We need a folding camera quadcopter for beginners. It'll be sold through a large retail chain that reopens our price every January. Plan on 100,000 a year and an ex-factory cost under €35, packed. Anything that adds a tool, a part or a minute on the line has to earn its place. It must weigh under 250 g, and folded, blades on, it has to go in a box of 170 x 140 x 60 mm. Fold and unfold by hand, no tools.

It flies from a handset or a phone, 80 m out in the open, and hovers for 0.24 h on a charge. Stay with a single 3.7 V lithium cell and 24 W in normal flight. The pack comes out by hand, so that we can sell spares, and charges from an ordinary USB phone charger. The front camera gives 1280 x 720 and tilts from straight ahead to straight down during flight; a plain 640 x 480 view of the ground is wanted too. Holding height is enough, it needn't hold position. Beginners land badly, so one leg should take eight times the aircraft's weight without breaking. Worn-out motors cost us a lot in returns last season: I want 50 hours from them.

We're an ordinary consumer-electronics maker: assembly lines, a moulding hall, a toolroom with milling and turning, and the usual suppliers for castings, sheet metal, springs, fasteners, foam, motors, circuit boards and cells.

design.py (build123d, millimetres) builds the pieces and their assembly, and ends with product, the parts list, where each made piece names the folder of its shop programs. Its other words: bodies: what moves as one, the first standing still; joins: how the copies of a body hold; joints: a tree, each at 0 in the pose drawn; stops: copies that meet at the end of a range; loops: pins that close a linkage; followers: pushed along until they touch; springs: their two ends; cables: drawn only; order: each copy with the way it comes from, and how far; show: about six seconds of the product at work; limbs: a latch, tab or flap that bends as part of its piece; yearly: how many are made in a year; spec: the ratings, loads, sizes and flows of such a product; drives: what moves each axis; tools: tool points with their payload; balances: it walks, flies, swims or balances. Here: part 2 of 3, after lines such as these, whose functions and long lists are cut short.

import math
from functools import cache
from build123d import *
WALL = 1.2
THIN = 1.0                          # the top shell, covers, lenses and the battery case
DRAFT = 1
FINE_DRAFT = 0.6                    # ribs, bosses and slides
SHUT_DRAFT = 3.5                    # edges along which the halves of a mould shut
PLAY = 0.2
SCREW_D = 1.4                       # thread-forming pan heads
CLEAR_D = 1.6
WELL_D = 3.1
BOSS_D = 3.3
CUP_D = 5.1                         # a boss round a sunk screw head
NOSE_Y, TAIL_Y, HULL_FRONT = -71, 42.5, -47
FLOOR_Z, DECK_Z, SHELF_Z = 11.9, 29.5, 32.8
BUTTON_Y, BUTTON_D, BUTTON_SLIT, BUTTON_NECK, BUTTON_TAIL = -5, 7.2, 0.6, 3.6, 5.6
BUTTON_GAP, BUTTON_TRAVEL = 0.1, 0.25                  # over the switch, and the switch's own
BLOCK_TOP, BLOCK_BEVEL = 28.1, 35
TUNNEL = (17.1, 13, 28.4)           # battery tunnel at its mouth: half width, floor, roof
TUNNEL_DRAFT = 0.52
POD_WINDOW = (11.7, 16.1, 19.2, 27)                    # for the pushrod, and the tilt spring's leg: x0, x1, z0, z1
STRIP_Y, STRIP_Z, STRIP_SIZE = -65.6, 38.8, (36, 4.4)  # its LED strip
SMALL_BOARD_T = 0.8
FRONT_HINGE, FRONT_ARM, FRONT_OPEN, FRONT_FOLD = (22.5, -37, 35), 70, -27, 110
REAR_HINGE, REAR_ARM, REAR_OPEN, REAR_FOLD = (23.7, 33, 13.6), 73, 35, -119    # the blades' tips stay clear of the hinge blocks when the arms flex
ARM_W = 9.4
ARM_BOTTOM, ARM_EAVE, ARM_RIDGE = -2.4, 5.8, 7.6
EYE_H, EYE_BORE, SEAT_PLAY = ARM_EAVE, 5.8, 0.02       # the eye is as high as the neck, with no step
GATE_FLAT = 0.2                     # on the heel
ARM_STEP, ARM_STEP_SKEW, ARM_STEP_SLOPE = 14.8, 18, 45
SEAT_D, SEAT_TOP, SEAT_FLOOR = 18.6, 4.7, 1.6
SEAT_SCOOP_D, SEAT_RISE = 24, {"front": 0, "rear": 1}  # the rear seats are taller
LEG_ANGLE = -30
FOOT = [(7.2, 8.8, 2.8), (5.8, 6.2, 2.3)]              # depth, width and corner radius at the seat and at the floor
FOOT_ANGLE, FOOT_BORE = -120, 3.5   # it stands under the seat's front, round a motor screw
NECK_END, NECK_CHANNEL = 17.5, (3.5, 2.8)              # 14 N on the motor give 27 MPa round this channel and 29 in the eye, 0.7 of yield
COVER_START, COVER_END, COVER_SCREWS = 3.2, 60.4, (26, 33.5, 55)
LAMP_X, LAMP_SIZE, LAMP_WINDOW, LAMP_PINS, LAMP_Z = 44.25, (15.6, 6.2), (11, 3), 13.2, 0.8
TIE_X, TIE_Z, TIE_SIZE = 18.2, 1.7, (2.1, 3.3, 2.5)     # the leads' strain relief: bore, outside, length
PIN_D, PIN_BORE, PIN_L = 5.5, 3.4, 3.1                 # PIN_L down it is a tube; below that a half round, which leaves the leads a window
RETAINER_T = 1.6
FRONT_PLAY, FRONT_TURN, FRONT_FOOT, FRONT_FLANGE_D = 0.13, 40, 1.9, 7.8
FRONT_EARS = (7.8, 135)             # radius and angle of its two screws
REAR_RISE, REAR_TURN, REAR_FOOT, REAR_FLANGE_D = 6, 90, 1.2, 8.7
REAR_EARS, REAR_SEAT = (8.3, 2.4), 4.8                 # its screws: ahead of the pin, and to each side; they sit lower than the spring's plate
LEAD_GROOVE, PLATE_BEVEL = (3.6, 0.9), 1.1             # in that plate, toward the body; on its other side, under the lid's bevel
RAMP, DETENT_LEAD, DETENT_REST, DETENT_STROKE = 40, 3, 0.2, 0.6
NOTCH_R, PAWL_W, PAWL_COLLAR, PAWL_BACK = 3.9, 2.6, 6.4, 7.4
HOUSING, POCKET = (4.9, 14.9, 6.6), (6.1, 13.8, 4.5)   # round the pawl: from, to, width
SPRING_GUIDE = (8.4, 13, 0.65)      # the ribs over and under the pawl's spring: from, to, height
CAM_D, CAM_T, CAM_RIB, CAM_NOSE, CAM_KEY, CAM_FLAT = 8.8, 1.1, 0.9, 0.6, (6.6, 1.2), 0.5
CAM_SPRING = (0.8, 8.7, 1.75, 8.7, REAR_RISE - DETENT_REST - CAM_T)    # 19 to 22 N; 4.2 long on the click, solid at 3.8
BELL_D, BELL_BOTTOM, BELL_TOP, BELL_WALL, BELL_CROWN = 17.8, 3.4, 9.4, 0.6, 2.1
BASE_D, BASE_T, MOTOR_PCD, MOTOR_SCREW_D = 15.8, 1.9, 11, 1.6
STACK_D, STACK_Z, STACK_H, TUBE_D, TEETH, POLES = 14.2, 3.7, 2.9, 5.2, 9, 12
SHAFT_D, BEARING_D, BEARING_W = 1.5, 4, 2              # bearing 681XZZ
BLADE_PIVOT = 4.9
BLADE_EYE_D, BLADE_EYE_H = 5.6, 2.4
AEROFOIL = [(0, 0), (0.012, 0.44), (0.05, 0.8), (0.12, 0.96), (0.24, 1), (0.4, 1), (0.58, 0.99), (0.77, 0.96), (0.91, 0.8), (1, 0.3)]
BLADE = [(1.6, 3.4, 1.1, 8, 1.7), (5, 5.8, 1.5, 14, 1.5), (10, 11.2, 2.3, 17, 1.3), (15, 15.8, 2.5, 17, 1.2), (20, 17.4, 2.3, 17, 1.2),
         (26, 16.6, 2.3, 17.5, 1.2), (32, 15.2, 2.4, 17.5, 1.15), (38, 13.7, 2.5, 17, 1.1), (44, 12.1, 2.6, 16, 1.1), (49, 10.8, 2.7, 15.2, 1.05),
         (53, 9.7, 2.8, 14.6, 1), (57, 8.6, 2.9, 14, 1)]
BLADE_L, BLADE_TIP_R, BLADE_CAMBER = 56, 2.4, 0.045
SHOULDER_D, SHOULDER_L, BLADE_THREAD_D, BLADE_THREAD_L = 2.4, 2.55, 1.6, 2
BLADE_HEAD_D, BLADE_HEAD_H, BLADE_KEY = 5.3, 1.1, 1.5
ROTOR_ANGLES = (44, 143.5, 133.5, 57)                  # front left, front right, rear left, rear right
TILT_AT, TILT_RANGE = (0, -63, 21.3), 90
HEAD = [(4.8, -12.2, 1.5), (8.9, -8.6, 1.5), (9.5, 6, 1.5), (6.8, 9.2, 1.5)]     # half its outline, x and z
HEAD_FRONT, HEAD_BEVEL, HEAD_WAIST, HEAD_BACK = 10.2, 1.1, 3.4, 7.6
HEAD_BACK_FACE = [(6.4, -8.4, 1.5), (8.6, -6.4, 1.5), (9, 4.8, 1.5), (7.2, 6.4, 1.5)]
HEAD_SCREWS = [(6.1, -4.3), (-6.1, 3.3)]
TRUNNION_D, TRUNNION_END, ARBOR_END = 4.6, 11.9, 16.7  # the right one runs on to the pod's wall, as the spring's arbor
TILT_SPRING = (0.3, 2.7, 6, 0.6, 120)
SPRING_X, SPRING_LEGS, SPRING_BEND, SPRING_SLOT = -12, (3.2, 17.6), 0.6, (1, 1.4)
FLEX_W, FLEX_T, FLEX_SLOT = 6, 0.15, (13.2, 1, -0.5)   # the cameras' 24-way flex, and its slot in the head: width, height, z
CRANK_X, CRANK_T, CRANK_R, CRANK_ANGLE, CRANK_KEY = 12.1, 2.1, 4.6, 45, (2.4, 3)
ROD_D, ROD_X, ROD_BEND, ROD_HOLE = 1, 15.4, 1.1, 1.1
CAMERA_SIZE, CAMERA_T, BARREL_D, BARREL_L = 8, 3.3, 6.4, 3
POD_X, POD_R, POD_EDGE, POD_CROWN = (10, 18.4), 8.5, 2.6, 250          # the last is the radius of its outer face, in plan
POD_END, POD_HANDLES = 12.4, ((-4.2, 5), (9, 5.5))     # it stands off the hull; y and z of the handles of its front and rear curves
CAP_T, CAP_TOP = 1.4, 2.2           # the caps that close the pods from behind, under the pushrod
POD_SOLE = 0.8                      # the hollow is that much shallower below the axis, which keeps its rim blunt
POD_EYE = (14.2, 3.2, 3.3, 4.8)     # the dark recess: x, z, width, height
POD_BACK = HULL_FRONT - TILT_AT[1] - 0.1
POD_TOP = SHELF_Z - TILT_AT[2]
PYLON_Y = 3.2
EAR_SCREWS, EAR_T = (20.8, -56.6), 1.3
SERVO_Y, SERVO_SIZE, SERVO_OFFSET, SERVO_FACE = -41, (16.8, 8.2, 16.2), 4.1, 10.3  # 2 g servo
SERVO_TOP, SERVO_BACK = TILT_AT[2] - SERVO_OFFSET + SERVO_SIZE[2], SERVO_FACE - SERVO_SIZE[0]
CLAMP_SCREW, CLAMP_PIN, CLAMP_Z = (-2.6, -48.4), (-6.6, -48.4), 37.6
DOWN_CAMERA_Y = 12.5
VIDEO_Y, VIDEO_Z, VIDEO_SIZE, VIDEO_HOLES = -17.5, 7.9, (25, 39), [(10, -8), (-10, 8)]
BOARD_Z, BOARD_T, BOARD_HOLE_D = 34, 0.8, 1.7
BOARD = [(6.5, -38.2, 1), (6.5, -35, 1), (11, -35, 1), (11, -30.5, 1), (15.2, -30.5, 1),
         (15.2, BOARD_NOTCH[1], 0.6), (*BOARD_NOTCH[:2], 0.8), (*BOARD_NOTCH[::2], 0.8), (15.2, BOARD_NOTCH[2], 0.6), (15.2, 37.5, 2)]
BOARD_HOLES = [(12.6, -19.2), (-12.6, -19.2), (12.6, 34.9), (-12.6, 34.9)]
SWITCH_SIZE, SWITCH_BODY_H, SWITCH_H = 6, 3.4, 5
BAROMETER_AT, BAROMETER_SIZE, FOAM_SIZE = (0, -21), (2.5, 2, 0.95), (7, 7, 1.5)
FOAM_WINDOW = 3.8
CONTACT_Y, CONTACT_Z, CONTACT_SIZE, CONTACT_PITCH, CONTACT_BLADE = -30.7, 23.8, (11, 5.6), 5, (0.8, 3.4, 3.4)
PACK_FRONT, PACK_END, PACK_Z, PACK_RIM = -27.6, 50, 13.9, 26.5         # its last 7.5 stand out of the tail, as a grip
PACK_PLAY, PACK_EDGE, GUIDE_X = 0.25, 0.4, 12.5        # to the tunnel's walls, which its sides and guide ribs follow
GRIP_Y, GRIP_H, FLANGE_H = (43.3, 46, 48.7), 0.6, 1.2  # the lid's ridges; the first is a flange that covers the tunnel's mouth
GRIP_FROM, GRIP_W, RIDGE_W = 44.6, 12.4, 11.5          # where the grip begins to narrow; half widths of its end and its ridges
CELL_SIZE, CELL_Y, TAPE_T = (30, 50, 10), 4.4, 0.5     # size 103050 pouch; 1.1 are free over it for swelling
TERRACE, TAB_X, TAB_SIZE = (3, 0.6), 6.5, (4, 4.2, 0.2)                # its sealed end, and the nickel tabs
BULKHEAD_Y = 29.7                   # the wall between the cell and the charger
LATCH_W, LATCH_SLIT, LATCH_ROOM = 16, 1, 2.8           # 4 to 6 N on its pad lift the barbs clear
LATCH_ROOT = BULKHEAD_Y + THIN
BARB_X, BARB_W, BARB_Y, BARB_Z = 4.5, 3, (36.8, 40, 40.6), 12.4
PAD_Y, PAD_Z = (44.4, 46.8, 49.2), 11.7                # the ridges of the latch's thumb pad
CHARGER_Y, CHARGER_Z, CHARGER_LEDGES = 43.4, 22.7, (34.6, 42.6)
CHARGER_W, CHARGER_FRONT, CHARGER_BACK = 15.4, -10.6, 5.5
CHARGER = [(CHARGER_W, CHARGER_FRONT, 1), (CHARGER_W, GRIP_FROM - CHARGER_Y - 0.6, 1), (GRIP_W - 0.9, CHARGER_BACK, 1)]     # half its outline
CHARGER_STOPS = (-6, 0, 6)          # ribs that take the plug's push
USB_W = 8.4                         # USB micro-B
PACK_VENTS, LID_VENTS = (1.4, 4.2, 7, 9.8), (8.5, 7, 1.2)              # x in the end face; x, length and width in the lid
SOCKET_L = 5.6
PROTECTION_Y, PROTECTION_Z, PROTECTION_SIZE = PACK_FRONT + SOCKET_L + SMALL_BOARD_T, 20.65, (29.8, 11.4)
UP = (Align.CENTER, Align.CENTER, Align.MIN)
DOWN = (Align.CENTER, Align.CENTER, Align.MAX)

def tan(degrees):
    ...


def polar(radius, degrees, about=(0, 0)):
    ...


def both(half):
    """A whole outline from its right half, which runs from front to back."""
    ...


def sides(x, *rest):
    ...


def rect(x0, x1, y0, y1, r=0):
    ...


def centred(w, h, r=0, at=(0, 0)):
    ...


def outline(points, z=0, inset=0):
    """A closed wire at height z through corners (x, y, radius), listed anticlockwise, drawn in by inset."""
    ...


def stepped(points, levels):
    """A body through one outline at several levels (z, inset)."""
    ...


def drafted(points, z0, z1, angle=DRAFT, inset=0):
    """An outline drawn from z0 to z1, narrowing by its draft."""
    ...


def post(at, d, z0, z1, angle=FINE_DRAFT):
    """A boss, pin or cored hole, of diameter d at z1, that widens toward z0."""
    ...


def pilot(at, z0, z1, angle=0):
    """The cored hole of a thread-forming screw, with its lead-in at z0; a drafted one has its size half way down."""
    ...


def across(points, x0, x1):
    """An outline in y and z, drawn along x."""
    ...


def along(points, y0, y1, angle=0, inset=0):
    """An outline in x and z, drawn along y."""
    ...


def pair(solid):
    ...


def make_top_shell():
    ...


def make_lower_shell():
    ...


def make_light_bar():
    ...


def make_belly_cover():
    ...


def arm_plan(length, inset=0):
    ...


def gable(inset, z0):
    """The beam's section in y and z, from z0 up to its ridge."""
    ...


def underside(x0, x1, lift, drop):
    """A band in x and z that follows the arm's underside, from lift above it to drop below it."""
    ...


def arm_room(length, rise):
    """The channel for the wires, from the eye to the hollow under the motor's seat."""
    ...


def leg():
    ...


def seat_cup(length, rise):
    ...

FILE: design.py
def arm(length, rise, hand, grooves, stand):
    """An arm that folds toward hand * y; the detent clicks into the grooves, and stand is its leg or foot."""
    r = ARM_W / 2
    motor, rim, floor = (length, 0), SEAT_TOP + rise, SEAT_FLOOR + rise
    with BuildPart() as roof:
        add(across(gable(0, 0), ARM_STEP - 4, length))
        with Locations(Pos(ARM_STEP, 0, ARM_EAVE) * Rot(0, 0, -hand * ARM_STEP_SKEW) * Rot(0, -ARM_STEP_SLOPE, 0)):
            Box(40, 20, 10, align=(Align.CENTER, Align.CENTER, Align.MIN), mode=Mode.SUBTRACT)
    with BuildPart() as body:
        add(Solid.make_loft([Wire([Edge.make_line((0, -w, z), (length, -w, z)), Edge.make_line((length, -w, z), (length, w, z)), Edge.make_line((length, w, z), (0, w, z)),
                                   Edge.make_three_point_arc((0, w, z), (-w, 0, z), (0, -w, z))]) for z, w in ((0, r), (ARM_EAVE, r - ARM_EAVE * tan(DRAFT)))], ruled=True))
        add(roof.part)
        add(stepped(arm_plan(length), [(0, 0), (ARM_BOTTOM, 0.1)]))
        add(along(underside(-10, length + 20, 0, 5), -10, 10), mode=Mode.SUBTRACT)
        add(drafted(rect(-10, GATE_FLAT - r, -5, 5), 0, EYE_H + 1, -FINE_DRAFT), mode=Mode.SUBTRACT)
        # The motor's seat, with the beam scooped out round the bell
        add([post(motor, SEAT_D - 2 * z * tan(DRAFT), 0, way * z, DRAFT) for way, z in ((1, rim), (-1, -ARM_BOTTOM))])
        add(Solid.make_cone(SEAT_D / 2 - 0.05, SEAT_SCOOP_D / 2, ARM_RIDGE + 0.2 - rim, Plane((*motor, rim))), mode=Mode.SUBTRACT)
        add([seat_cup(length, rise), arm_room(length, rise)], mode=Mode.SUBTRACT)
        add(stand)
        # Bosses for the cover, and a rib that holds the lamp down
        add([post((x, 0), BOSS_D - 0.3, ARM_EAVE + 0.8, ARM_BOTTOM + 2.2) for x in COVER_SCREWS])
        add(drafted(rect(LAMP_X - 2.5, LAMP_X + 2.5, -0.55, 0.55), LAMP_Z + SMALL_BOARD_T + 0.05, ARM_EAVE + 1, -FINE_DRAFT))
        add([h for x in COVER_SCREWS for h in pilot((x, 0), ARM_BOTTOM + 2.2, ARM_BOTTOM + 6.9)], mode=Mode.SUBTRACT)
        with Locations((*motor, floor - WALL)):
            Cylinder(SHAFT_D / 2 + 0.9, WALL, align=UP, mode=Mode.SUBTRACT)
            with PolarLocations(MOTOR_PCD / 2, 3):
                Cylinder(MOTOR_SCREW_D / 2 + 0.1, WALL, align=UP, mode=Mode.SUBTRACT)
        # The eye, with a lead-in for the pin and a groove for each click
        add([post((0, 0), EYE_BORE, EYE_H + 1, 0), post((0, 0), EYE_BORE - 0.1, EYE_H + 0.1, EYE_H - 0.35, 40)], mode=Mode.SUBTRACT)
        add(grooves, mode=Mode.SUBTRACT)
    return body


@cache
def make_front_arm_left():
    vee = [(NOTCH_R, 0, 0.3), (NOTCH_R + 1.2, -1.2 / tan(RAMP)), (NOTCH_R + 1.2, 1.2 / tan(RAMP))]
    grooves = [Rot(0, 0, FRONT_TURN + 180 - FRONT_OPEN - fold) * drafted(vee, -0.05, EYE_H + 0.1, -FINE_DRAFT) for fold in (-DETENT_LEAD, FRONT_FOLD + DETENT_LEAD)]
    return arm(FRONT_ARM, SEAT_RISE["front"], 1, grooves, Pos(FRONT_ARM, 0) * Rot(0, 0, LEG_ANGLE) * leg()).part


def foot():
    """A stub that tapers to the floor; the driver reaches the motor's screw through it."""
    at, top, floor = (MOTOR_PCD / 2, 0), SEAT_FLOOR + SEAT_RISE["rear"] - WALL, -REAR_HINGE[2]
    root, tip = (centred(*size, at) for size in FOOT)
    with BuildPart() as stub:
        add(Solid.make_loft([outline(root, top + 0.3), outline(tip, floor + 0.4), outline(tip, floor, 0.3)], ruled=True))
        add(post(at, FOOT_BORE, floor - 0.1, top), mode=Mode.SUBTRACT)
    return stub.part


@cache
def make_rear_arm_left():
    vee = [(0, EYE_H - CAM_RIB, CAM_NOSE), (1.2 / tan(RAMP), EYE_H - CAM_RIB + 1.2), (-1.2 / tan(RAMP), EYE_H - CAM_RIB + 1.2)]
    grooves = [Rot(0, 0, -REAR_OPEN - fold) * across(vee, -ARM_W / 2 - 0.2, ARM_W / 2 + 0.2) for fold in (DETENT_LEAD, REAR_FOLD - DETENT_LEAD)]
    return arm(REAR_ARM, SEAT_RISE["rear"], -1, grooves, Pos(REAR_ARM, 0) * Rot(0, 0, FOOT_ANGLE) * foot()).part


def other_hand(piece):
    with BuildPart() as part:
        add(piece)
        mirror(about=Plane.XZ, mode=Mode.REPLACE)
    return part.part


@cache
def make_front_arm_right():
    return other_hand(make_front_arm_left())


@cache
def make_rear_arm_right():
    return other_hand(make_rear_arm_left())


@cache
def make_arm_cover():
    w = ARM_W - 2 * WALL - 0.35
    with BuildPart() as cover:
        with BuildSketch(Plane.XY.offset(ARM_BOTTOM - 1)), Locations((COVER_END, 0)):
            Rectangle(COVER_END - NECK_END - 2 * PLAY, w, align=(Align.MAX, Align.CENTER))
            Rectangle(COVER_END - COVER_START, NECK_CHANNEL[0] - PLAY, align=(Align.MAX, Align.CENTER))
        extrude(amount=6)
        add(along(underside(-10, COVER_END + 5, THIN, 0), -10, 10), mode=Mode.INTERSECT)
        add([post((x, 0), CUP_D - 0.2, ARM_BOTTOM + 0.5, ARM_BOTTOM + 2.2) for x in COVER_SCREWS])
        for x in COVER_SCREWS:
            add([post((x, 0), WELL_D, ARM_BOTTOM - 1, ARM_BOTTOM + 1.2), post((x, 0), CLEAR_D, ARM_BOTTOM, 1, 0)], mode=Mode.SUBTRACT)
        add(drafted(centred(*LAMP_WINDOW, 1.2, (LAMP_X, 0)), ARM_BOTTOM - 1, 0, 0, -0.08), mode=Mode.SUBTRACT)
    return cover.part


@cache
def make_lamp_lens():
    """A tray under the lamp's board; z = 0 is the inside of the arm's cover."""
    rim = LAMP_Z - ARM_BOTTOM - THIN
    with BuildPart() as lens:
        add(drafted(centred(*LAMP_SIZE, 1), 0, rim))
        add(drafted(centred(*LAMP_WINDOW, 1.2), 0, -THIN))
        add(drafted(centred(LAMP_WINDOW[0] + 0.4, LAMP_SIZE[1] - 2.2, 0.5), rim + 0.1, 0.7), mode=Mode.SUBTRACT)
        add([post(at, 1, rim, rim + SMALL_BOARD_T + 0.3) for at in sides(LAMP_PINS / 2, 0)])
    return lens.part


def hinge_pin(top, foot, window):
    """It passes the eye and ends in the shell under it; the leads enter its window from the arm and leave by its bore."""
    end = -EYE_H - foot
    with BuildPart() as pin:
        add(post((0, 0), PIN_D, top, end))
        chamfer(pin.edges().sort_by(Axis.Z)[0], 0.3)
        add(Rot(0, 0, window) * drafted(rect(0, 6, -6, 6), -PIN_L, end - 1, -FINE_DRAFT), mode=Mode.SUBTRACT)
    return pin.part


def pin_bore(top):
    return [post((0, 0), PIN_BORE, top + RETAINER_T + 0.1, THIN - EYE_H), post((0, 0), PIN_BORE, top + RETAINER_T + 0.1, top + RETAINER_T - 0.6, 40)]


@cache
def make_front_retainer():
    """The pin, under a plate whose tail houses the pawl and its spring."""
    ears, (start, end, w), floor = [polar(FRONT_EARS[0], way * FRONT_EARS[1]) for way in (1, -1)], HOUSING, 0.05 - EYE_H
    with BuildPart() as part:
        with BuildSketch(Plane.XY.offset(FRONT_PLAY)):
            Circle(FRONT_FLANGE_D / 2)
            Polygon((0, 0), ears[0], (2.5 - end, w / 2), (2.5 - end, -w / 2), ears[1], align=None)
            add(Face(outline(rect(-end, -1, -w / 2, w / 2, 1.4))))
            for ear in ears:
                SlotCenterPoint(Vector(ear) / 2, ear, BOSS_D + 0.4)
            with Locations(*ears):
                Circle(CLEAR_D / 2, mode=Mode.SUBTRACT)
        extrude(amount=RETAINER_T, dir=(0, 0, 1))
        # The flange is bevelled, to pass under the shoulder
        with BuildPart(mode=Mode.SUBTRACT):
            with Locations((0, 0, FRONT_PLAY + 0.6)):
                Box(FRONT_FLANGE_D, FRONT_FLANGE_D + 1, RETAINER_T, align=(Align.MIN, Align.CENTER, Align.MIN))
                Cone(FRONT_FLANGE_D / 2 + 0.05, FRONT_FLANGE_D / 2 - RETAINER_T, RETAINER_T, align=UP, mode=Mode.SUBTRACT)
        add(hinge_pin(FRONT_PLAY, FRONT_FOOT, 0))
        add(drafted([(-end, -w / 2, 1.4), (-start, -w / 2), (-start, w / 2), (-end, w / 2, 1.4)], FRONT_PLAY, floor, FINE_DRAFT))
        add([drafted(plan, FRONT_PLAY, floor - 0.1, -FINE_DRAFT) for plan in (rect(-POCKET[1], -POCKET[0], -POCKET[2] / 2, POCKET[2] / 2),
             rect(-POCKET[0] - 1, 0.5 - start, -PAWL_W / 2 - 0.05, PAWL_W / 2 + 0.05))], mode=Mode.SUBTRACT)
        add(drafted(rect(-POCKET[1] - 0.5, -SPRING_GUIDE[0], -0.6, 0.6), FRONT_PLAY + 0.1, -SPRING_GUIDE[2], FINE_DRAFT))
        add(pin_bore(FRONT_PLAY), mode=Mode.SUBTRACT)
    return part.part


@cache
def make_pawl():
    """Its nose drops into the notches in a front arm's heel; its collar keeps it in the retainer."""
    tip, w, collar = NOTCH_R + DETENT_REST, PAWL_W / 2, POCKET[2] / 2 - PLAY / 2
    half = [(w, tip + w * tan(RAMP)), (w, PAWL_COLLAR), (collar, PAWL_COLLAR), (collar, PAWL_BACK)]
    plan = [(-u, x, *r) for x, u, *r in both([(0, tip, 0.6), *half])]
    with BuildPart() as pawl:
        add(stepped(plan, [(0.05 - EYE_H, 0.25), (0.45 - EYE_H, 0), (0, 0.04)]))
    return pawl.part


@cache
def make_rear_retainer_left():
    """The pin, with four keys for the cam, under a plate that seats the cam's spring and steps down to its screws."""
    (back, apart), w, step = REAR_EARS, REAR_FLANGE_D - 0.3, -CAM_SPRING[1] / 2 - PLAY
    with BuildPart() as part:
        with BuildSketch(Plane.XY.offset(REAR_RISE)):
            Circle(REAR_FLANGE_D / 2)
            Rectangle(back - WELL_D / 2, w, align=(Align.MAX, Align.CENTER))
        extrude(amount=RETAINER_T)
        add(drafted([(-back - BOSS_D / 2 - 0.2, -w / 2, 1.4), (step, -w / 2), (step, w / 2), (-back - BOSS_D / 2 - 0.2, w / 2, 1.4)], REAR_SEAT, REAR_SEAT + RETAINER_T, 0))
        add([post((-back, y), CLEAR_D, 0, REAR_RISE + 1, 0) for y in (apart, -apart)], mode=Mode.SUBTRACT)
        add(hinge_pin(REAR_RISE, REAR_FOOT, REAR_OPEN + REAR_FOLD / 2 - REAR_TURN))
        add([Rot(0, 0, turn) * drafted(centred(*CAM_KEY, 0.3), 0.15, REAR_RISE, -FINE_DRAFT) for turn in (45, -45)])
        add([*pin_bore(REAR_RISE), drafted(rect(-LEAD_GROOVE[0] / 2, LEAD_GROOVE[0] / 2, 0, w), REAR_RISE + RETAINER_T - LEAD_GROOVE[1], 10, 0)], mode=Mode.SUBTRACT)
        edge, top = -REAR_FLANGE_D / 2, REAR_RISE + RETAINER_T
        add(across([(edge, top - PLATE_BEVEL), (edge + (PLATE_BEVEL + 1) * tan(BLOCK_BEVEL), top + 1), (edge, top + 1)], -back, back), mode=Mode.SUBTRACT)
    return part.part


@cache
def make_rear_retainer_right():
    return other_hand(make_rear_retainer_left())


@cache
def make_detent_cam():
    """A ring that slides on a rear pin; its two ribs drop into the grooves on the eye."""
    foot = CAM_RIB / tan(RAMP)
    with BuildPart() as cam:
        Cylinder(CAM_D / 2, CAM_T, align=UP)
        add(along([(0, -CAM_RIB, CAM_NOSE), (foot, 0), (-foot, 0)], 0.15 - CAM_D / 2, CAM_D / 2 - 0.15))
        with BuildSketch(Plane.XY.offset(-1)):
            Circle(EYE_BORE / 2 + 0.05)
            for turn in (45, -45):
                Rectangle(CAM_KEY[0] + PLAY, CAM_KEY[1] + PLAY, rotation=turn)
        extrude(amount=CAM_T + 2, mode=Mode.SUBTRACT)
        # A flat for the gate
        with Locations((CAM_D / 2, 0)):
            Box(2 * CAM_FLAT, CAM_D, CAM_T, align=UP, mode=Mode.SUBTRACT)
    return cam.part


@cache
def make_spring(wire, outer, coils, free, fitted):
    with BuildPart() as spring:
        Cylinder(outer / 2, fitted, align=UP)
        Cylinder(outer / 2 - wire, fitted, align=UP, mode=Mode.SUBTRACT)
    return spring.part


@cache
def make_lead_tie():
    """Shrunk on an arm's five leads, and too thick to follow them into the neck."""
    bore, outer, length = TIE_SIZE
    with BuildPart() as tie:
        Cylinder(outer / 2, length, align=UP)
        Cylinder(bore / 2, length, align=UP, mode=Mode.SUBTRACT)
    return tie.part


# ======== Rotors

def aerofoil(x, chord, z, pitch, thick):
    """A blade's section, from the trailing edge's underside round the nose, which points to +y."""
    points = []
    for u, share in [(u, -share) for u, share in AEROFOIL[:0:-1]] + AEROFOIL:
        y = chord * (0.5 - u)
        points.append((x, y, z + y * tan(pitch) + 4 * u * (1 - u) * chord * BLADE_CAMBER + share * thick / 2))
    return Wire([Edge.make_spline(points, parameters=list(range(len(points)))), Edge.make_line(points[-1], points[0])])


@cache
def make_blade_a():
    """For the rotors that turn anticlockwise, seen from above."""
    sections = [aerofoil(*row) for row in BLADE]
    tip = BLADE[-1][1] / 2
    with BuildPart() as blade:
        add(Solid.make_loft(sections))
        add(drafted([(0, -20), (BLADE_L - 12, -tip - 9), (BLADE_L, -tip + 0.6, BLADE_TIP_R), (BLADE_L, tip - 0.6, BLADE_TIP_R), (BLADE_L - 12, tip + 9), (0, 20)], -2, 8, 0), mode=Mode.INTERSECT)
        Cylinder(BLADE_EYE_D / 2, BLADE_EYE_H, align=UP)
        Cylinder(SHOULDER_D / 2 + 0.1, BLADE_EYE_H, align=UP, mode=Mode.SUBTRACT)
    return blade.part


@cache
def make_blade_b():
    """For the rotors that turn clockwise."""
    return other_hand(make_blade_a())

@cache
def make_blade_screw():
    """A shouldered screw that leaves the blade free; z = 0 is the top of the bell."""
    top = SHOULDER_L + BLADE_HEAD_H
    with BuildPart() as screw:
        with Locations((0, 0, SHOULDER_L)):
            Cylinder(BLADE_HEAD_D / 2, BLADE_HEAD_H, align=UP)
        fillet(screw.edges().sort_by(Axis.Z)[-1], 0.4)
        Cylinder(SHOULDER_D / 2, SHOULDER_L, align=UP)
        Cylinder(BLADE_THREAD_D / 2, BLADE_THREAD_L, align=DOWN)
        add(post((0, 0), BLADE_HEAD_D - 1.7, top + 0.01, top - 0.15, 45), mode=Mode.SUBTRACT)
        with BuildSketch(Plane.XY.offset(top)):
            RegularPolygon(BLADE_KEY / 2, 6, major_radius=False)
        extrude(amount=-BLADE_HEAD_H, mode=Mode.SUBTRACT)
    return screw.part


@cache
def make_motor_base():
    with BuildPart() as base:
        Cylinder(BASE_D / 2, BASE_T, align=UP)
        Cylinder(TUBE_D / 2, STACK_Z + STACK_H, align=UP)
        Cylinder(BEARING_D / 2 - 0.4, STACK_Z + STACK_H, align=UP, mode=Mode.SUBTRACT)
        with Locations((0, 0, 0), (0, 0, STACK_Z + STACK_H - BEARING_W)):
            Cylinder(BEARING_D / 2, BEARING_W, align=UP, mode=Mode.SUBTRACT)
        with PolarLocations(MOTOR_PCD / 2, 3):
            Cylinder(MOTOR_SCREW_D / 2, BASE_T, align=UP, mode=Mode.SUBTRACT)
        with Locations((-BASE_D / 2, 0)):       # the leads leave here
            Box(4, 6, BASE_T, align=UP, mode=Mode.SUBTRACT)
    return base.part


@cache
def make_motor_stator():
    """Nine teeth with their windings."""
    with BuildPart() as stator:
        with BuildSketch(Plane.XY.offset(STACK_Z)):
            Circle(STACK_D / 2)
            Circle(STACK_D / 2 - 0.6, mode=Mode.SUBTRACT)
            with PolarLocations(STACK_D / 2, TEETH, 180 / TEETH):
                Rectangle(2, 1.1, mode=Mode.SUBTRACT)
            with PolarLocations(4.9, TEETH):
                Rectangle(3.6, 1.1)
            Circle(TUBE_D / 2 + 0.8)
            Circle(TUBE_D / 2, mode=Mode.SUBTRACT)
        extrude(amount=STACK_H)
        coil = Plane.YZ * stepped(centred(2.3, STACK_H + 1, 0.9, (0, STACK_Z + STACK_H / 2)), [(3.7, 0), (6.2, 0)])
        with PolarLocations(0, TEETH):
            add(coil)
    return stator.part


@cache
def make_motor_bearing():
    with BuildPart() as bearing:
        Cylinder(BEARING_D / 2, BEARING_W, align=UP)
        Cylinder(SHAFT_D / 2 + 0.02, BEARING_W, align=UP, mode=Mode.SUBTRACT)
    return bearing.part


@cache
def make_motor_bell():
    """The bell with its twelve magnets, its shaft and the shaft's clip."""
    inner = BELL_D / 2 - BELL_WALL
    with BuildPart() as bell:
        with Locations((0, 0, BELL_BOTTOM)):
            Cylinder(BELL_D / 2, BELL_TOP - BELL_BOTTOM, align=UP)
        chamfer(bell.edges().sort_by(Axis.Z)[-1], 0.4)
        with Locations((0, 0, BELL_TOP - BELL_CROWN)):
            Cylinder(inner, BELL_TOP, align=DOWN, mode=Mode.SUBTRACT)
            Cylinder(SHAFT_D / 2 + 0.4, BELL_TOP - BELL_CROWN - STACK_Z - STACK_H - 0.05, align=DOWN)
            Cylinder(SHAFT_D / 2, BELL_TOP - BELL_CROWN + 0.9, align=DOWN)
        with Locations((0, 0, -0.05)):
            Cylinder(SHAFT_D / 2 + 0.45, 0.4, align=DOWN)
        with Locations((0, 0, STACK_Z - 0.1)), PolarLocations(inner - 0.4, POLES):
            Box(0.95, 3, STACK_H + 0.2, align=UP)
        with Locations(*sides(BLADE_PIVOT, 0, BELL_TOP)):
            Cylinder(BLADE_THREAD_D / 2, BELL_CROWN, align=DOWN, mode=Mode.SUBTRACT)
    return bell.part


# ======== Camera

def trunnions():
    """Both are the front half's: the left one drives, the right one carries the spring, whose leg lies in its slot."""
    left, right = [Plane.YZ * post((0, 0), TRUNNION_D, way * 8.4, way * end, 0) for way, end in ((1, TRUNNION_END), (-1, ARBOR_END))]
    (w, deep), top = SPRING_SLOT, TILT_SPRING[0] / 2
    return [left, right.cut(across(rect(-TRUNNION_D, TRUNNION_D, top - w, top), -ARBOR_END - 1, deep - ARBOR_END))]


def trunnion_notches():
    return pair(Plane.YZ * post((0, 0), TRUNNION_D + 0.1, 8, TRUNNION_END, 0))


@cache
def make_head_front():
    seat = -HEAD_FRONT + BARREL_L - 0.2
    with BuildPart() as half:
        add(Plane.XZ * stepped(both(HEAD), [(0, 0), (HEAD_FRONT - HEAD_BEVEL, 0.2), (HEAD_FRONT, 1.2)]))
        add(Plane.XZ * stepped(both(HEAD), [(-1, THIN), (HEAD_FRONT - HEAD_BEVEL - 0.5, THIN + 0.2), (HEAD_FRONT - THIN, THIN + 0.8)]), mode=Mode.SUBTRACT)
        add([*trunnions(), across(centred(*CRANK_KEY), TRUNNION_END - 0.5, CRANK_X + CRANK_T)])
        # The module's pocket, and two bosses joined to the side walls
        pocket = centred(CAMERA_SIZE + PLAY, CAMERA_SIZE + PLAY)
        add(along(pocket, -HEAD_FRONT + 0.5, seat + 1, inset=-0.9))
        for x, z in HEAD_SCREWS:
            add(Plane.XZ * post((x, z), BOSS_D - 0.2, HEAD_FRONT - 0.7, 0))
            add(along(rect(*sorted((x, math.copysign(8.5, x))), z - 1, z + 1), 0, -HEAD_FRONT + 1.3, -FINE_DRAFT))
            add([Plane.XZ * h for h in pilot((x, z), 0, 7)], mode=Mode.SUBTRACT)
        add(along(pocket, seat, seat + 2), mode=Mode.SUBTRACT)
        add(Plane.XZ * post((0, 0), BARREL_D + PLAY, HEAD_FRONT + 1, 0, 0), mode=Mode.SUBTRACT)
        add(Plane.XZ * post((0, 0), BARREL_D, HEAD_FRONT + 0.1, HEAD_FRONT - 0.4, 55), mode=Mode.SUBTRACT)
    return half.part


def head_back_body(wall, start):
    return Plane.XZ * Solid.make_loft([outline(both(HEAD), -start, wall), outline(both(HEAD), -HEAD_WAIST + 0.3 * wall, wall + 0.1),
                                       outline(both(HEAD_BACK_FACE), -HEAD_BACK + wall, wall)], ruled=True)


@cache
def make_head_back():
    with BuildPart() as half:
        add(head_back_body(0, 0))
        add(head_back_body(THIN, -1), mode=Mode.SUBTRACT)
        for x, z in HEAD_SCREWS:
            add(Plane.XZ * post((x, z), CUP_D - 0.3, -HEAD_BACK + 0.6, 0))
            add([Plane.XZ * post((x, z), WELL_D, -HEAD_BACK - 1, -WALL), Plane.XZ * post((x, z), CLEAR_D, -2, 1, 0)], mode=Mode.SUBTRACT)
        # Two tongues that locate it in the front half
        add(along(rect(-3, 3, HEAD[-1][1] - THIN - 1.1, HEAD[-1][1] - THIN - 0.12), HEAD_WAIST + 1.3, -1.2))
        add(along(rect(-3, 3, HEAD[0][1] + THIN + 0.12, HEAD[0][1] + THIN + 1.1), HEAD_WAIST + 1, -1.2))
        add(along(rect(-3, 3, HEAD[-1][1] - THIN - 0.5, HEAD[-1][1] - 0.5), HEAD_WAIST, 0))
        add(along(rect(-3, 3, HEAD[0][1] + 0.5, HEAD[0][1] + THIN + 0.5), HEAD_WAIST, 0))
        add([*trunnion_notches(), along(centred(*FLEX_SLOT[:2], 0.4, (0, FLEX_SLOT[2])), HEAD_WAIST, HEAD_BACK + 1)], mode=Mode.SUBTRACT)
    return half.part


def pod_curves(wall=0):
    """The pod's upper outline in y and z: from its highest point to its nose, and to its tail."""
    r = POD_R - wall
    return [[(PYLON_Y, r), (y + 0.6 * wall, r - 0.1 * wall), (tip + wall, z - 0.6 * wall), (tip + wall, 0)] for tip, (y, z) in zip((-POD_R, POD_END), POD_HANDLES)]


@cache
def pod():
    """The left pod, round at both ends."""
    (x0, x1), lean = POD_X, 20 * tan(FINE_DRAFT)
    with BuildPart() as shape:
        with BuildSketch(Plane.YZ):
            with BuildLine():
                for curve in pod_curves():
                    Bezier(*curve)
                    Bezier(*[(y, -z) for y, z in curve])
            make_face()
        extrude(amount=x1 + 1, dir=(1, 0, 0))
        add(Solid.make_cylinder(POD_CROWN, 40, Plane((x1 - POD_CROWN, PYLON_Y, -20), x_dir=(-1, 0, 0), z_dir=(0, 0, 1))), mode=Mode.INTERSECT)
        fillet(shape.faces().sort_by(Axis.X)[-1].edges(), POD_EDGE)
        add(drafted([(x0, PYLON_Y), (x0 + lean, PYLON_Y - 20), (30, PYLON_Y - 20), (30, PYLON_Y + 20), (x0 + lean, PYLON_Y + 20)], -20, 20, 0), mode=Mode.INTERSECT)
    return shape.part


@cache
def pod_hollow(wall=WALL):
    """It is open to the rear."""
    nose, back, (x0, x1) = pod_curves(wall + 0.1)[0], POD_BACK + 2, POD_X
    sole, flare = [(y, -z * POD_SOLE) for y, z in nose], (back - PYLON_Y) * tan(DRAFT)
    with BuildPart() as shape:
        with BuildSketch(Plane.YZ):
            with BuildLine():
                Bezier(*nose)
                Bezier(*sole)
                Polyline(nose[0], (back, nose[0][1] + flare), (back, sole[0][1] - flare), sole[0])
            make_face()
        extrude(amount=x1 + 1, dir=(1, 0, 0))
        add(drafted([(x0 + wall + 0.25, -10), (x1 - wall - 0.3, -10), (x1 - wall, back), (x0 + wall - 0.05, back)], -20, 20, 0), mode=Mode.INTERSECT)
        fillet(shape.faces().sort_by(Axis.X)[-1].edges().sort_by(Axis.Y)[:-1], POD_EDGE - wall)
    return shape.part


def slot_half(y):
    return TRUNNION_D / 2 + PLAY / 2 + y * tan(SHUT_DRAFT)


def trunnion_slots():
    """Through both pods' inner walls: the trunnions slide home in them."""
    x, back = POD_X[0] + 2, POD_BACK + 2
    return [Plane.YZ * post((0, 0), 2 * slot_half(0), -x, x, 0), across([(0, -slot_half(0)), (back, -slot_half(back)), (back, slot_half(back)), (0, slot_half(0))], -x, x)]


def pod_rooms():
    """The hollows of both pods and their pylons."""
    pylon = along(rect(POD_X[0] + WALL + 0.2, POD_X[1] - 1.7 - WALL, 3, POD_TOP - WALL), POD_BACK + 2, PYLON_Y + WALL, FINE_DRAFT)
    return [*pair(pod_hollow()), *pair(pylon), *trunnion_slots()]


@cache
def make_camera_bracket():
    ear_x, ear_y, neck = EAR_SCREWS[0], EAR_SCREWS[1] - TILT_AT[1], POD_X[1] - 1.7
    x, z, w, h = POD_EYE
    lean = (POD_BACK - PYLON_Y) * tan(FINE_DRAFT)
    with BuildPart() as bracket:
        add(pair(pod()))
        add(pair(along(rect(POD_X[0] + 0.1, neck, POD_R - 1.1, POD_TOP - 0.5), PYLON_Y, POD_BACK, FINE_DRAFT)))
        # The bridge, with an ear at each side
        with BuildPart(mode=Mode.PRIVATE) as bridge:
            add(drafted(both([(ear_x + 2.5, PYLON_Y), (ear_x + 2.4, ear_y + 2.6, 1.5), (neck + 0.1, ear_y + 2.6), (neck, POD_BACK)]), 0, 20, 0))
            under = POD_TOP - EAR_T - 0.08
            add(across([(PYLON_Y, under), (POD_BACK, under + lean), (POD_BACK, POD_TOP - lean), (PYLON_Y, POD_TOP)], -30, 30), mode=Mode.INTERSECT)
        add(bridge.part)
        for room in pod_rooms():
            add(room, mode=Mode.SUBTRACT)
        with BuildSketch(Plane.XZ.offset(3)), Locations(*sides(x, z)):
            Ellipse(w / 2, h / 2)
        extrude(amount=POD_R, mode=Mode.SUBTRACT)
        add([post(at, CLEAR_D, POD_TOP - 3, POD_TOP + 1, 0) for at in sides(ear_x, ear_y)], mode=Mode.SUBTRACT)
    return bracket.part


def finger_plan():
    """The keeper's left finger, widest where its cap leaves it."""
    x, widest = POD_X[0], POD_END - CAP_T / 2
    return [(x + 0.05, 1.3), (x + WALL + 0.1, 1.3), (x + WALL + 0.3, widest), (x + WALL, POD_BACK), (x - 0.1, POD_BACK)]


@cache
def make_trunnion_keeper():
    """A yoke whose fingers close the bracket's slots behind the trunnions, and whose caps close the pods; the hull backs it, and the flex is led down behind it."""
    r, bar = TRUNNION_D / 2, POD_BACK - WALL
    with BuildPart() as finger:
        add(drafted(finger_plan(), -10, 10, 0))
        edge = [(0, slot_half(0) - 0.1), (bar, slot_half(bar) - 0.1), (POD_BACK, slot_half(bar) - 0.1)]
        add(across([(y, -z) for y, z in edge] + edge[::-1], 0, 20), mode=Mode.INTERSECT)
    with BuildPart() as cap:
        add(pod())
        add(pod_hollow(WALL + 0.1), mode=Mode.INTERSECT)
        add(across(rect(PYLON_Y + 2, POD_BACK, -POD_R, CAP_TOP), 0, 20), mode=Mode.INTERSECT)
        add(Pos(0, -CAP_T) * pod(), mode=Mode.SUBTRACT)
        add(along(rect(POD_X[0] + 1, POD_X[0] + 2, 0.2 - CAP_TOP, CAP_TOP - 0.2), POD_END - CAP_T + 0.1, POD_END - 0.25))
    with BuildPart() as yoke:
        add(along(rect(-POD_X[0], POD_X[0], -r - 1.6, r + 1.6, 0.6), POD_BACK, bar))
        add([*pair(finger.part), *pair(cap.part)])
        add(Plane.YZ * post((0, 0), TRUNNION_D + PLAY, -20, 20, 0), mode=Mode.SUBTRACT)
        add(along(centred(FLEX_W + 0.4, 20), POD_BACK - FLEX_T, POD_BACK + 1), mode=Mode.SUBTRACT)
    return yoke.part


def lever(hub_d):
    """The outline of crank and horn, in y and z."""
    with BuildSketch() as sketch:
        Circle(hub_d / 2)
        with Locations(polar(CRANK_R, CRANK_ANGLE)):
            Circle(1.5)
        with Locations(Rot(0, 0, CRANK_ANGLE)):
            Rectangle(CRANK_R, 3, align=(Align.MIN, Align.CENTER))
        with Locations(polar(CRANK_R, CRANK_ANGLE)):
            Circle(ROD_HOLE / 2, mode=Mode.SUBTRACT)
    return sketch.sketch


@cache
def make_tilt_crank():
    with BuildPart() as crank:
        with BuildSketch(Plane.YZ.offset(CRANK_X)):
            add(lever(6))
            Rectangle(CRANK_KEY[0] + 0.1, CRANK_KEY[1] + 0.1, mode=Mode.SUBTRACT)
        extrude(amount=CRANK_T)
        add(Plane.YZ * post(polar(CRANK_R, CRANK_ANGLE), ROD_HOLE - 0.1, CRANK_X + CRANK_T + 0.05, CRANK_X + CRANK_T - 0.3, 40), mode=Mode.SUBTRACT)
    return crank.part


ROD_L = SERVO_Y - TILT_AT[1]


@cache
def make_pushrod():
    with BuildPart() as rod:
        with BuildLine() as path:
            FilletPolyline((CRANK_X, 0), (ROD_X, 0), (ROD_X, ROD_L), (CRANK_X, ROD_L), radius=ROD_BEND)
        with BuildSketch(Plane.YZ.offset(CRANK_X)):
            Circle(ROD_D / 2)
        sweep(path=path.line)
    return rod.part


def tilt_spring_tail():
    """The angle, from +y, at which the spring's long leg rises to the roof of the hull's window."""
    wire, r = TILT_SPRING[:2]
    rise, run = POD_WINDOW[3] - TILT_AT[2] - wire / 2, SPRING_LEGS[1]
    return math.degrees(math.asin(rise / math.hypot(r, run)) - math.atan2(r, run))


def tilt_spring_turns():
    """From the long leg round to the bend of the short one, which lies along -y."""
    r = TILT_SPRING[1]
    return TILT_SPRING[2] + (90 - tilt_spring_tail() - math.degrees(math.asin(SPRING_BEND / (r - SPRING_BEND)))) / 360


@cache
def make_tilt_spring():
    (wire, r, _, pitch, _), (short, long), tail = TILT_SPRING, SPRING_LEGS, tilt_spring_tail()
    end = SPRING_X - pitch * tilt_spring_turns()
    with BuildPart() as spring:
        with BuildSketch(Plane.YZ.offset(SPRING_X + wire / 2)):
            Circle(r + wire / 2 + 0.01)
            Circle(r - wire / 2 - 0.01, mode=Mode.SUBTRACT)
        extrude(amount=end - SPRING_X - wire - 0.01)
        add(Solid.make_cylinder(wire / 2, long, Plane((SPRING_X - 0.01, *polar(r, 90 + tail)), z_dir=(0, *polar(1, tail)))))
        add(Solid.make_cylinder(wire / 2, short, Plane((end, -r, 0), z_dir=(0, 1, 0))))
    return spring.part


@cache
def make_servo_clamp():
    """Its rib holds the servo down in the cradle, and its finger keeps it against the stop."""
    front, back = SERVO_Y - SERVO_SIZE[1] / 2 + 0.6, SERVO_Y + 2.2
    with BuildPart() as clamp:
        add(drafted(rect(SERVO_BACK - 1.9, CLAMP_SCREW[0] + 2, CLAMP_SCREW[1] - 2, back + 0.4, 1), CLAMP_Z, CLAMP_Z + WALL, 0))
        add(drafted(rect(CLAMP_SCREW[0] - 0.55, CLAMP_SCREW[0] + 0.55, front, back), SERVO_TOP, CLAMP_Z, -FINE_DRAFT))
        add(drafted(rect(SERVO_BACK - 1.25, SERVO_BACK - 0.1, front, back), SERVO_TOP - 2.5, CLAMP_Z, -FINE_DRAFT))
        add([post(CLAMP_SCREW, CLEAR_D, CLAMP_Z, CLAMP_Z + WALL, 0), post(CLAMP_PIN, 1.4, CLAMP_Z, CLAMP_Z + WALL, 0)], mode=Mode.SUBTRACT)
    return clamp.part


@cache
def make_servo():
    """A 2 g servo's case about its output axis."""
    deep, thick, long = SERVO_SIZE
    with BuildPart() as case:
        add(across(rect(-thick / 2, thick / 2, -SERVO_OFFSET, long - SERVO_OFFSET, 0.6), SERVO_FACE - deep, SERVO_FACE))
        add(across(rect(-2.6, 2.6, -SERVO_OFFSET - 2.8, long - SERVO_OFFSET + 2.8, 1), SERVO_FACE - 4, SERVO_FACE - 3))
        add(Plane.YZ * post((0, 0), 6, SERVO_FACE, CRANK_X - 0.3, 0))
        add(Plane.YZ * post((0, 0), 3.1, SERVO_FACE - 2, CRANK_X, 0), mode=Mode.SUBTRACT)
    return case.part


@cache
def make_servo_horn():
    with BuildPart() as horn:
        with BuildSketch(Plane.YZ.offset(CRANK_X)):
            add(lever(5))
        extrude(amount=CRANK_T)
        add(Plane.YZ * post((0, 0), 3, SERVO_FACE - 1.9, CRANK_X, 0))
    return horn.part


@cache
def make_camera_module():
    """An 8 x 8 module with an M6 lens barrel; it looks along -z, and z = 0 is the barrel's shoulder."""
    with BuildPart() as module:
        Box(CAMERA_SIZE, CAMERA_SIZE, CAMERA_T, align=UP)
        Cylinder(BARREL_D / 2, BARREL_L, align=DOWN)
        with Locations((0, 0, -BARREL_L)):
            Cylinder(BARREL_D / 2 - 0.5, 1.2, align=UP, mode=Mode.SUBTRACT)
    return module.part


@cache
def make_camera_lens():
    r = BARREL_D / 2 - 0.5
    with BuildPart() as lens:
        with BuildSketch(Plane.XZ):
            with BuildLine():
                Polyline((0, -BARREL_L), (0, 1.2 - BARREL_L), (r, 1.2 - BARREL_L), (r, 0.2 - BARREL_L), (r / 2, 0.5 - BARREL_L))
                RadiusArc((r / 2, 0.5 - BARREL_L), (0, -BARREL_L), 2)
            make_face()
        revolve(axis=Axis.Z)
    return lens.part


# ======== Battery

def tunnel_taper(y):
    return (TAIL_Y - y) * tan(TUNNEL_DRAFT)


def pack_width(y):
    return TUNNEL[0] - tunnel_taper(y) - PACK_PLAY


def pack_plan():
    return both([(pack_width(PACK_FRONT), PACK_FRONT, 1.8), (pack_width(GRIP_FROM), GRIP_FROM, 1.8), (GRIP_W, PACK_END, 1.8)])


def guide_ribs(z, wall, way):
    """Two runners on the pack's face at z, which follow the tunnel's floor (way = -1) or roof (1) at PLAY from it."""
    start, end = PACK_FRONT + 30, GRIP_Y[0]
    crest = [(y, wall - way * (tunnel_taper(y) + PLAY)) for y in (end, start + 4)]
    return pair(across([(start, z - way * 0.1), (end, z - way * 0.1), *crest][::way], GUIDE_X - 0.5, GUIDE_X + 0.5))


def grip_ridge(y, half, z0, z1):
    return drafted(centred(2 * half, WALL, 0.3, (0, y)), z0, z1, 0.5)


def pack_flange(z):
    return grip_ridge(GRIP_Y[0], pack_width(GRIP_Y[0]) + FLANGE_H, PACK_RIM, z)


def pack_notches():
    """Open upward, and shut by the lid: the contact socket's at the front, the charging socket's at the back."""
    notches = [(rect(-CONTACT_SIZE[0] / 2, CONTACT_SIZE[0] / 2, PACK_FRONT, PACK_FRONT + 1.6), 2 * CONTACT_Z - PACK_RIM),
               (rect(-USB_W / 2, USB_W / 2, PACK_END - 1.6, PACK_END), CHARGER_Z + SMALL_BOARD_T - 0.1)]
    return [drafted(plan, z, PACK_RIM + 1, -SHUT_DRAFT) for plan, z in notches]


def pack_vents(y1):
    return [along(centred(1.4, 3, 0.6, at), PACK_END - 1.6, y1) for x in PACK_VENTS for at in sides(x, CHARGER_Z - 2.1)]


@cache
def pack_room():
    with BuildPart() as room:
        add(drafted(pack_plan(), PACK_RIM, PACK_Z + THIN, FINE_DRAFT, THIN))
        fillet(room.edges().group_by(Axis.Z)[0], THIN / 2)
    return room.part


def latch_pocket(y1):
    """The room into which the latch's tongue is pressed; it is open to the rear, and shut off from the pack's inside."""
    w, floor = LATCH_W / 2 + LATCH_SLIT, PACK_Z + THIN + 0.15
    return along(rect(-w, w, floor, floor + LATCH_ROOM - 0.35), LATCH_ROOT, y1, -FINE_DRAFT)


def latch_slits():
    return pair(drafted(rect(LATCH_W / 2, LATCH_W / 2 + LATCH_SLIT, LATCH_ROOT, PACK_END + 1), PAD_Z - 1, PACK_Z + THIN + 0.3, 0))


@cache
def make_battery_case():
    floor, roof = PACK_Z + THIN, PACK_Z + 2 * THIN + LATCH_ROOM
    box_w, inside, cell_z = LATCH_W / 2 + LATCH_SLIT + THIN + 0.1, PACK_END - THIN / 2, PACK_Z + THIN + TAPE_T + CELL_SIZE[2] / 2
    rib = lambda x0, x1, y0, y1, top: drafted(rect(x0, x1, y0, y1), top, floor - 0.2, -FINE_DRAFT)
    with BuildPart() as case:
        add(stepped(pack_plan(), [(PACK_RIM, 0), (PACK_Z + PACK_EDGE, 0.12), (PACK_Z, 0.12 + PACK_EDGE)]))
        add(guide_ribs(PACK_Z, TUNNEL[1], -1))
        add(pack_flange(PACK_Z - FLANGE_H))
        add(drafted(rect(-LATCH_W / 2, LATCH_W / 2, TAIL_Y, PACK_END), PAD_Z, PACK_Z, 0), mode=Mode.SUBTRACT)
        add(pack_room(), mode=Mode.SUBTRACT)
        # The bulkhead, which leaves the charging leads a way at each side, and the box over the latch
        add([rib(0.9 - CELL_SIZE[0] / 2, CELL_SIZE[0] / 2 - 0.9, BULKHEAD_Y, LATCH_ROOT, PACK_RIM - 0.1), rib(-box_w, box_w, BULKHEAD_Y + 0.5, inside, roof)])
        # The latch: a tongue in the floor, with two barbs and, behind the tail, a ridged pad
        add([latch_pocket(PACK_END + 1), *latch_slits()], mode=Mode.SUBTRACT)
        add(pair(across([(BARB_Y[0], PACK_Z), (BARB_Y[1], BARB_Z), (BARB_Y[2], BARB_Z), (BARB_Y[2], PACK_Z)], BARB_X - BARB_W / 2, BARB_X + BARB_W / 2)))
        add([drafted(centred(LATCH_W - 1, WALL, 0.3, (0, y)), PACK_Z + 0.5, PAD_Z, DRAFT) for y in PAD_Y])
        # The socket's seats, and under the cell's terrace the ribs that back the protection board
        add(pair(rib(3, 4, PACK_FRONT + 0.6, PROTECTION_Y - SMALL_BOARD_T - 0.1, 2 * CONTACT_Z - PACK_RIM)))
        add([rib(x - 0.5, x + 0.5, PROTECTION_Y + 0.1, PROTECTION_Y + 2.8, cell_z - 1) for x in (-11.5, 0, 11)])
        # The charger board lies on four ledges, between the end wall and the stops
        add([ledge for y in CHARGER_LEDGES for ledge in pair(rib(CHARGER_W - 0.9, pack_width(y) - 0.6, y - 0.55, y + 0.55, CHARGER_Z))])
        add([rib(x - WALL / 2, x + WALL / 2, BULKHEAD_Y + 0.5, CHARGER_Y + CHARGER_FRONT - 0.1, CHARGER_Z + 2) for x in CHARGER_STOPS])
        add([*pack_notches(), *pack_vents(PACK_END + 1), latch_pocket(PACK_END + 1)], mode=Mode.SUBTRACT)
    return case.part


@cache
def make_battery_lid():
    top, (vent_x, vent_l, vent_w) = PACK_RIM + THIN, LID_VENTS
    rib = lambda x0, x1, y0, y1, bottom: drafted(rect(x0, x1, y0, y1), PACK_RIM, bottom, FINE_DRAFT)
    with BuildPart() as lid:
        add(stepped(pack_plan(), [(PACK_RIM, 0), (top - PACK_EDGE, 0.02), (top, PACK_EDGE)]))
        add(guide_ribs(top, TUNNEL[2], 1))
        add([pack_flange(top + FLANGE_H), *[grip_ridge(y, RIDGE_W, top - PACK_EDGE, top + GRIP_H) for y in GRIP_Y[1:]]])
        # Tongues that locate it for welding; none lies over the cell
        side = pack_width(PACK_FRONT) - THIN - 0.08
        add(pair(rib(side - THIN, side, PACK_FRONT + 2, PACK_FRONT + 4.2, PACK_RIM - 1)))
        add(pair(rib(7, 12, PACK_FRONT + THIN + 0.08, PACK_FRONT + 2 * THIN + 0.08, PACK_RIM - 1)))
        # Ribs behind the protection board, and over the charger board's ledges
        add(pair(rib(TAB_X - WALL / 2, TAB_X + WALL / 2, PROTECTION_Y + 0.1, PROTECTION_Y + 2.8, CONTACT_Z - 1)))
        add([r for y in CHARGER_LEDGES for r in pair(rib(CHARGER_W - 1.2, pack_width(y) - THIN - 0.1, y - 1, y + 1, CHARGER_Z + SMALL_BOARD_T + 0.05))])
        # Vents over the charger, through which its lamp shows
        with BuildSketch(Plane.XY.offset(PACK_RIM)), Locations(*[at for a, b in zip(GRIP_Y, GRIP_Y[1:]) for at in sides(vent_x, (a + b) / 2)]):
            SlotOverall(vent_l, vent_w)
        extrude(amount=THIN, mode=Mode.SUBTRACT)
    return lid.part


@cache
def make_cell():
    """The pouch, its sealed terrace toward -y, and its two tabs, bent down on the protection board's lands."""
    (w, long, high), (terrace, seal), (tab_w, tab_l, tab_t) = CELL_SIZE, TERRACE, TAB_SIZE
    board_y = PROTECTION_Y - CELL_Y
    with BuildPart() as cell:
        add(along(rect(-w / 2, w / 2, 0, high, 2), terrace - long / 2, long / 2))
        add(along(centred(w - 1, seal, at=(0, high / 2)), -long / 2, 0))
        for x, in sides(TAB_X):
            add(along(centred(tab_w, tab_t, at=(x, high / 2)), board_y, 0))
            add(along(rect(x - tab_w / 2, x + tab_w / 2, high / 2 - tab_l, high / 2), board_y, board_y + tab_t))
    return cell.part


@cache
def make_cell_tape():
    with BuildPart() as tape:
        Box(CELL_SIZE[0] - 6, CELL_SIZE[1] - 10, TAPE_T, align=UP)
    return tape.part


@cache
def make_pack_socket():
    """The battery's half of a two-pole blade connector; y = 0 is its mouth."""
    thick, long, high = CONTACT_BLADE
    with BuildPart() as socket:
        Box(CONTACT_SIZE[0] - 0.1, SOCKET_L, 2 * (PACK_RIM - CONTACT_Z), align=(Align.CENTER, Align.MIN, Align.CENTER))
        with Locations(*sides(CONTACT_PITCH / 2, 0)):
            Box(thick, long + 0.6, high + 0.4, align=(Align.CENTER, Align.MIN, Align.CENTER), mode=Mode.SUBTRACT)
    return socket.part


@cache
def make_contact_block():
    """The aircraft's half, which hangs under the flight board; z = 0 is the board's underside."""
    level = CONTACT_Z - BOARD_Z
    with BuildPart() as block:
        Box(*CONTACT_SIZE, 2.8 - level, align=DOWN)
        with Locations(*sides(CONTACT_PITCH / 2, CONTACT_SIZE[1] / 2, level)):
            Box(*CONTACT_BLADE, align=(Align.CENTER, Align.MIN, Align.CENTER))
    return block.part


# ======== Boards and small bought parts

def board(points, thickness, holes=(), hole_d=BOARD_HOLE_D):
    with BuildPart() as plate:
        with BuildSketch():
            add(Face(outline(points)))
            if holes:
                with Locations(*holes):
                    Circle(hole_d / 2, mode=Mode.SUBTRACT)
        extrude(amount=thickness, dir=(0, 0, 1))
    return plate.part


PIN_HOLE_D = 1.2
FLIGHT_BOARD = (both(BOARD), BOARD_T, BOARD_HOLES)
VIDEO_BOARD = (centred(*VIDEO_SIZE, 1.5), SMALL_BOARD_T, VIDEO_HOLES)
NOSE_STRIP = (centred(*STRIP_SIZE), SMALL_BOARD_T)
LAMP_BOARD = (centred(*LAMP_SIZE, 1), SMALL_BOARD_T, sides(LAMP_PINS / 2, 0), PIN_HOLE_D)
CHARGER_BOARD = (both(CHARGER), SMALL_BOARD_T)
PROTECTION_BOARD = (centred(*PROTECTION_SIZE, 1), SMALL_BOARD_T)


def make_flight_board():
    return board(*FLIGHT_BOARD)


def make_video_board():
    return board(*VIDEO_BOARD)


def make_nose_strip():
    return board(*NOSE_STRIP)


def make_lamp_board():
    return board(*LAMP_BOARD)


def make_charger_board():
    return board(*CHARGER_BOARD)


def make_protection_board():
    return board(*PROTECTION_BOARD)


def make_barometer():
    with BuildPart() as chip:
        Box(*BAROMETER_SIZE, align=UP)
    return chip.part


def make_barometer_foam(window=0):
    """Open-cell foam that keeps the draught off the barometer: a ring on the board, and a lid on the ring."""
    with BuildPart() as foam:
        Box(*FOAM_SIZE, align=UP)
        if window:
            Cylinder(window / 2, FOAM_SIZE[2], align=UP, mode=Mode.SUBTRACT)
    return foam.part


def make_switch_body():
    with BuildPart() as body:
        Box(SWITCH_SIZE, SWITCH_SIZE, SWITCH_BODY_H, align=UP)
        with Locations((0, 0, 1.5 - BUTTON_TRAVEL)):
            Cylinder(2.1, 0.8 + BUTTON_TRAVEL, align=UP, mode=Mode.SUBTRACT)
            Cylinder(1.8, SWITCH_H, align=UP, mode=Mode.SUBTRACT)
    return body.part


def make_switch_plunger():
    with BuildPart() as plunger, Locations((0, 0, 1.5)):
        Cylinder(2.05, 0.8, align=UP)
        Cylinder(1.75, SWITCH_H - 1.5, align=UP)
    return plunger.part


def pan_screw(d, length, head_d, head_h, point):
    with BuildPart() as screw:
        Cylinder(head_d / 2, head_h, align=UP)
        fillet(screw.edges().sort_by(Axis.Z)[-1], head_h / 2)
        Cylinder(d / 2, length - point, align=DOWN)
        with Locations((0, 0, point - length)):
            Cone(max(d / 2 - point, 0.15), d / 2, point, align=DOWN)
        with Locations(Pos(0, 0, head_h), Pos(0, 0, head_h) * Rot(0, 0, 90)):
            Box(head_d * 0.55, 0.35, 0.7, align=DOWN, mode=Mode.SUBTRACT)
    return screw.part


@cache
def make_tapping_screw(length):
    return pan_screw(SCREW_D, length, 2.7, 1.16, 1.1)


@cache
def make_motor_screw():
    return pan_screw(MOTOR_SCREW_D, 3, 3.2, 1.3, 0.2)


# ======== Assembly

# name, end, side, hinge, length, open angle, fold, the way its rotor turns
ARMS = [(f"{end} {hand}", end, side, (side * hinge[0], *hinge[1:]), length, opened if side > 0 else 180 - opened, side * fold, side * spin)
        for end, hinge, length, opened, fold, spin in (("front", FRONT_HINGE, FRONT_ARM, FRONT_OPEN, FRONT_FOLD, -1), ("rear", REAR_HINGE, REAR_ARM, REAR_OPEN, REAR_FOLD, 1))
        for hand, side in (("left", 1), ("right", -1))]
ARM_AT = [Location(hinge, (0, 0, opened)) for _, _, _, hinge, _, opened, _, _ in ARMS]
MOTOR_AT = [place * Pos(a[4], 0, SEAT_FLOOR + SEAT_RISE[a[1]]) for place, a in zip(ARM_AT, ARMS)]
ROTOR_AT = [Location(place.position, (0, 0, angle)) for place, angle in zip(MOTOR_AT, ROTOR_ANGLES)]
BLADE_AT = [[place * Rot(0, 0, turn) * Pos(BLADE_PIVOT, 0, BELL_TOP) for turn in (0, 180)] for place in ROTOR_AT]
RETAINER_TURNS = (FRONT_TURN, 180 - FRONT_TURN, REAR_TURN, REAR_TURN)

RETAINER_AT = [Location(a[3], (0, 0, turn)) * Pos(0, 0, EYE_H) for a, turn in zip(ARMS, RETAINER_TURNS)]
RETAINER_RISES, PAWL_Z = (FRONT_PLAY, FRONT_PLAY, REAR_RISE, REAR_RISE), -EYE_H / 2
HEAD_AT, SERVO_AT = Pos(TILT_AT), Pos(0, SERVO_Y, TILT_AT[2])
CRANK_PIN, HORN_PIN = [(CRANK_X + CRANK_T / 2, *polar(CRANK_R, CRANK_ANGLE, (y, TILT_AT[2]))) for y in (TILT_AT[1], SERVO_Y)]
CAMERA_AT = [HEAD_AT * Pos(0, -HEAD_FRONT + BARREL_L - 0.2) * Rot(-90, 0, 0), Pos(0, DOWN_CAMERA_Y, FLOOR_Z - CAMERA_T)]
BOARD_TOP, VIDEO_TOP = BOARD_Z + BOARD_T, VIDEO_Z + SMALL_BOARD_T
OVER = Rot(180, 0, 0)

if __name__ == "__main__":
    screw_4, screw_5, screw_6 = (make_tapping_screw(length) for length in (4, 5, 6))
    lamp_board = make_lamp_board()
    assembly = Compound(children=[
        Location() * make_lower_shell(),  # Lower shell-1
        Location() * make_top_shell(),  # Top shell-1
        Location() * make_belly_cover(),  # Belly cover-1
        Location() * make_light_bar(),  # Light bar-1
        Pos(0, STRIP_Y, STRIP_Z) * Rot(90, 0, 0) * make_nose_strip(),  # Nose strip-1
        Pos(0, 0, BOARD_Z) * make_flight_board(),  # Flight board-1
        Pos(0, CONTACT_Y, BOARD_Z) * make_contact_block(),  # Contact block-1
        Pos(0, BUTTON_Y, BOARD_TOP) * make_switch_body(),  # Power switch-1
        Pos(0, BUTTON_Y, BOARD_TOP) * make_switch_plunger(),  # Switch plunger-1
        Pos(*BAROMETER_AT, BOARD_TOP) * make_barometer(),  # Barometer-1
        Pos(*BAROMETER_AT, BOARD_TOP) * make_barometer_foam(FOAM_WINDOW),  # Barometer ring-1
        Pos(*BAROMETER_AT, BOARD_TOP + FOAM_SIZE[2]) * make_barometer_foam(),  # Barometer foam-1
        Pos(0, VIDEO_Y, VIDEO_Z) * make_video_board(),  # Video board-1
        ARM_AT[0] * make_front_arm_left(),  # Front left arm-1
        ARM_AT[1] * make_front_arm_right(),  # Front right arm-1
        ARM_AT[2] * make_rear_arm_left(),  # Rear left arm-1
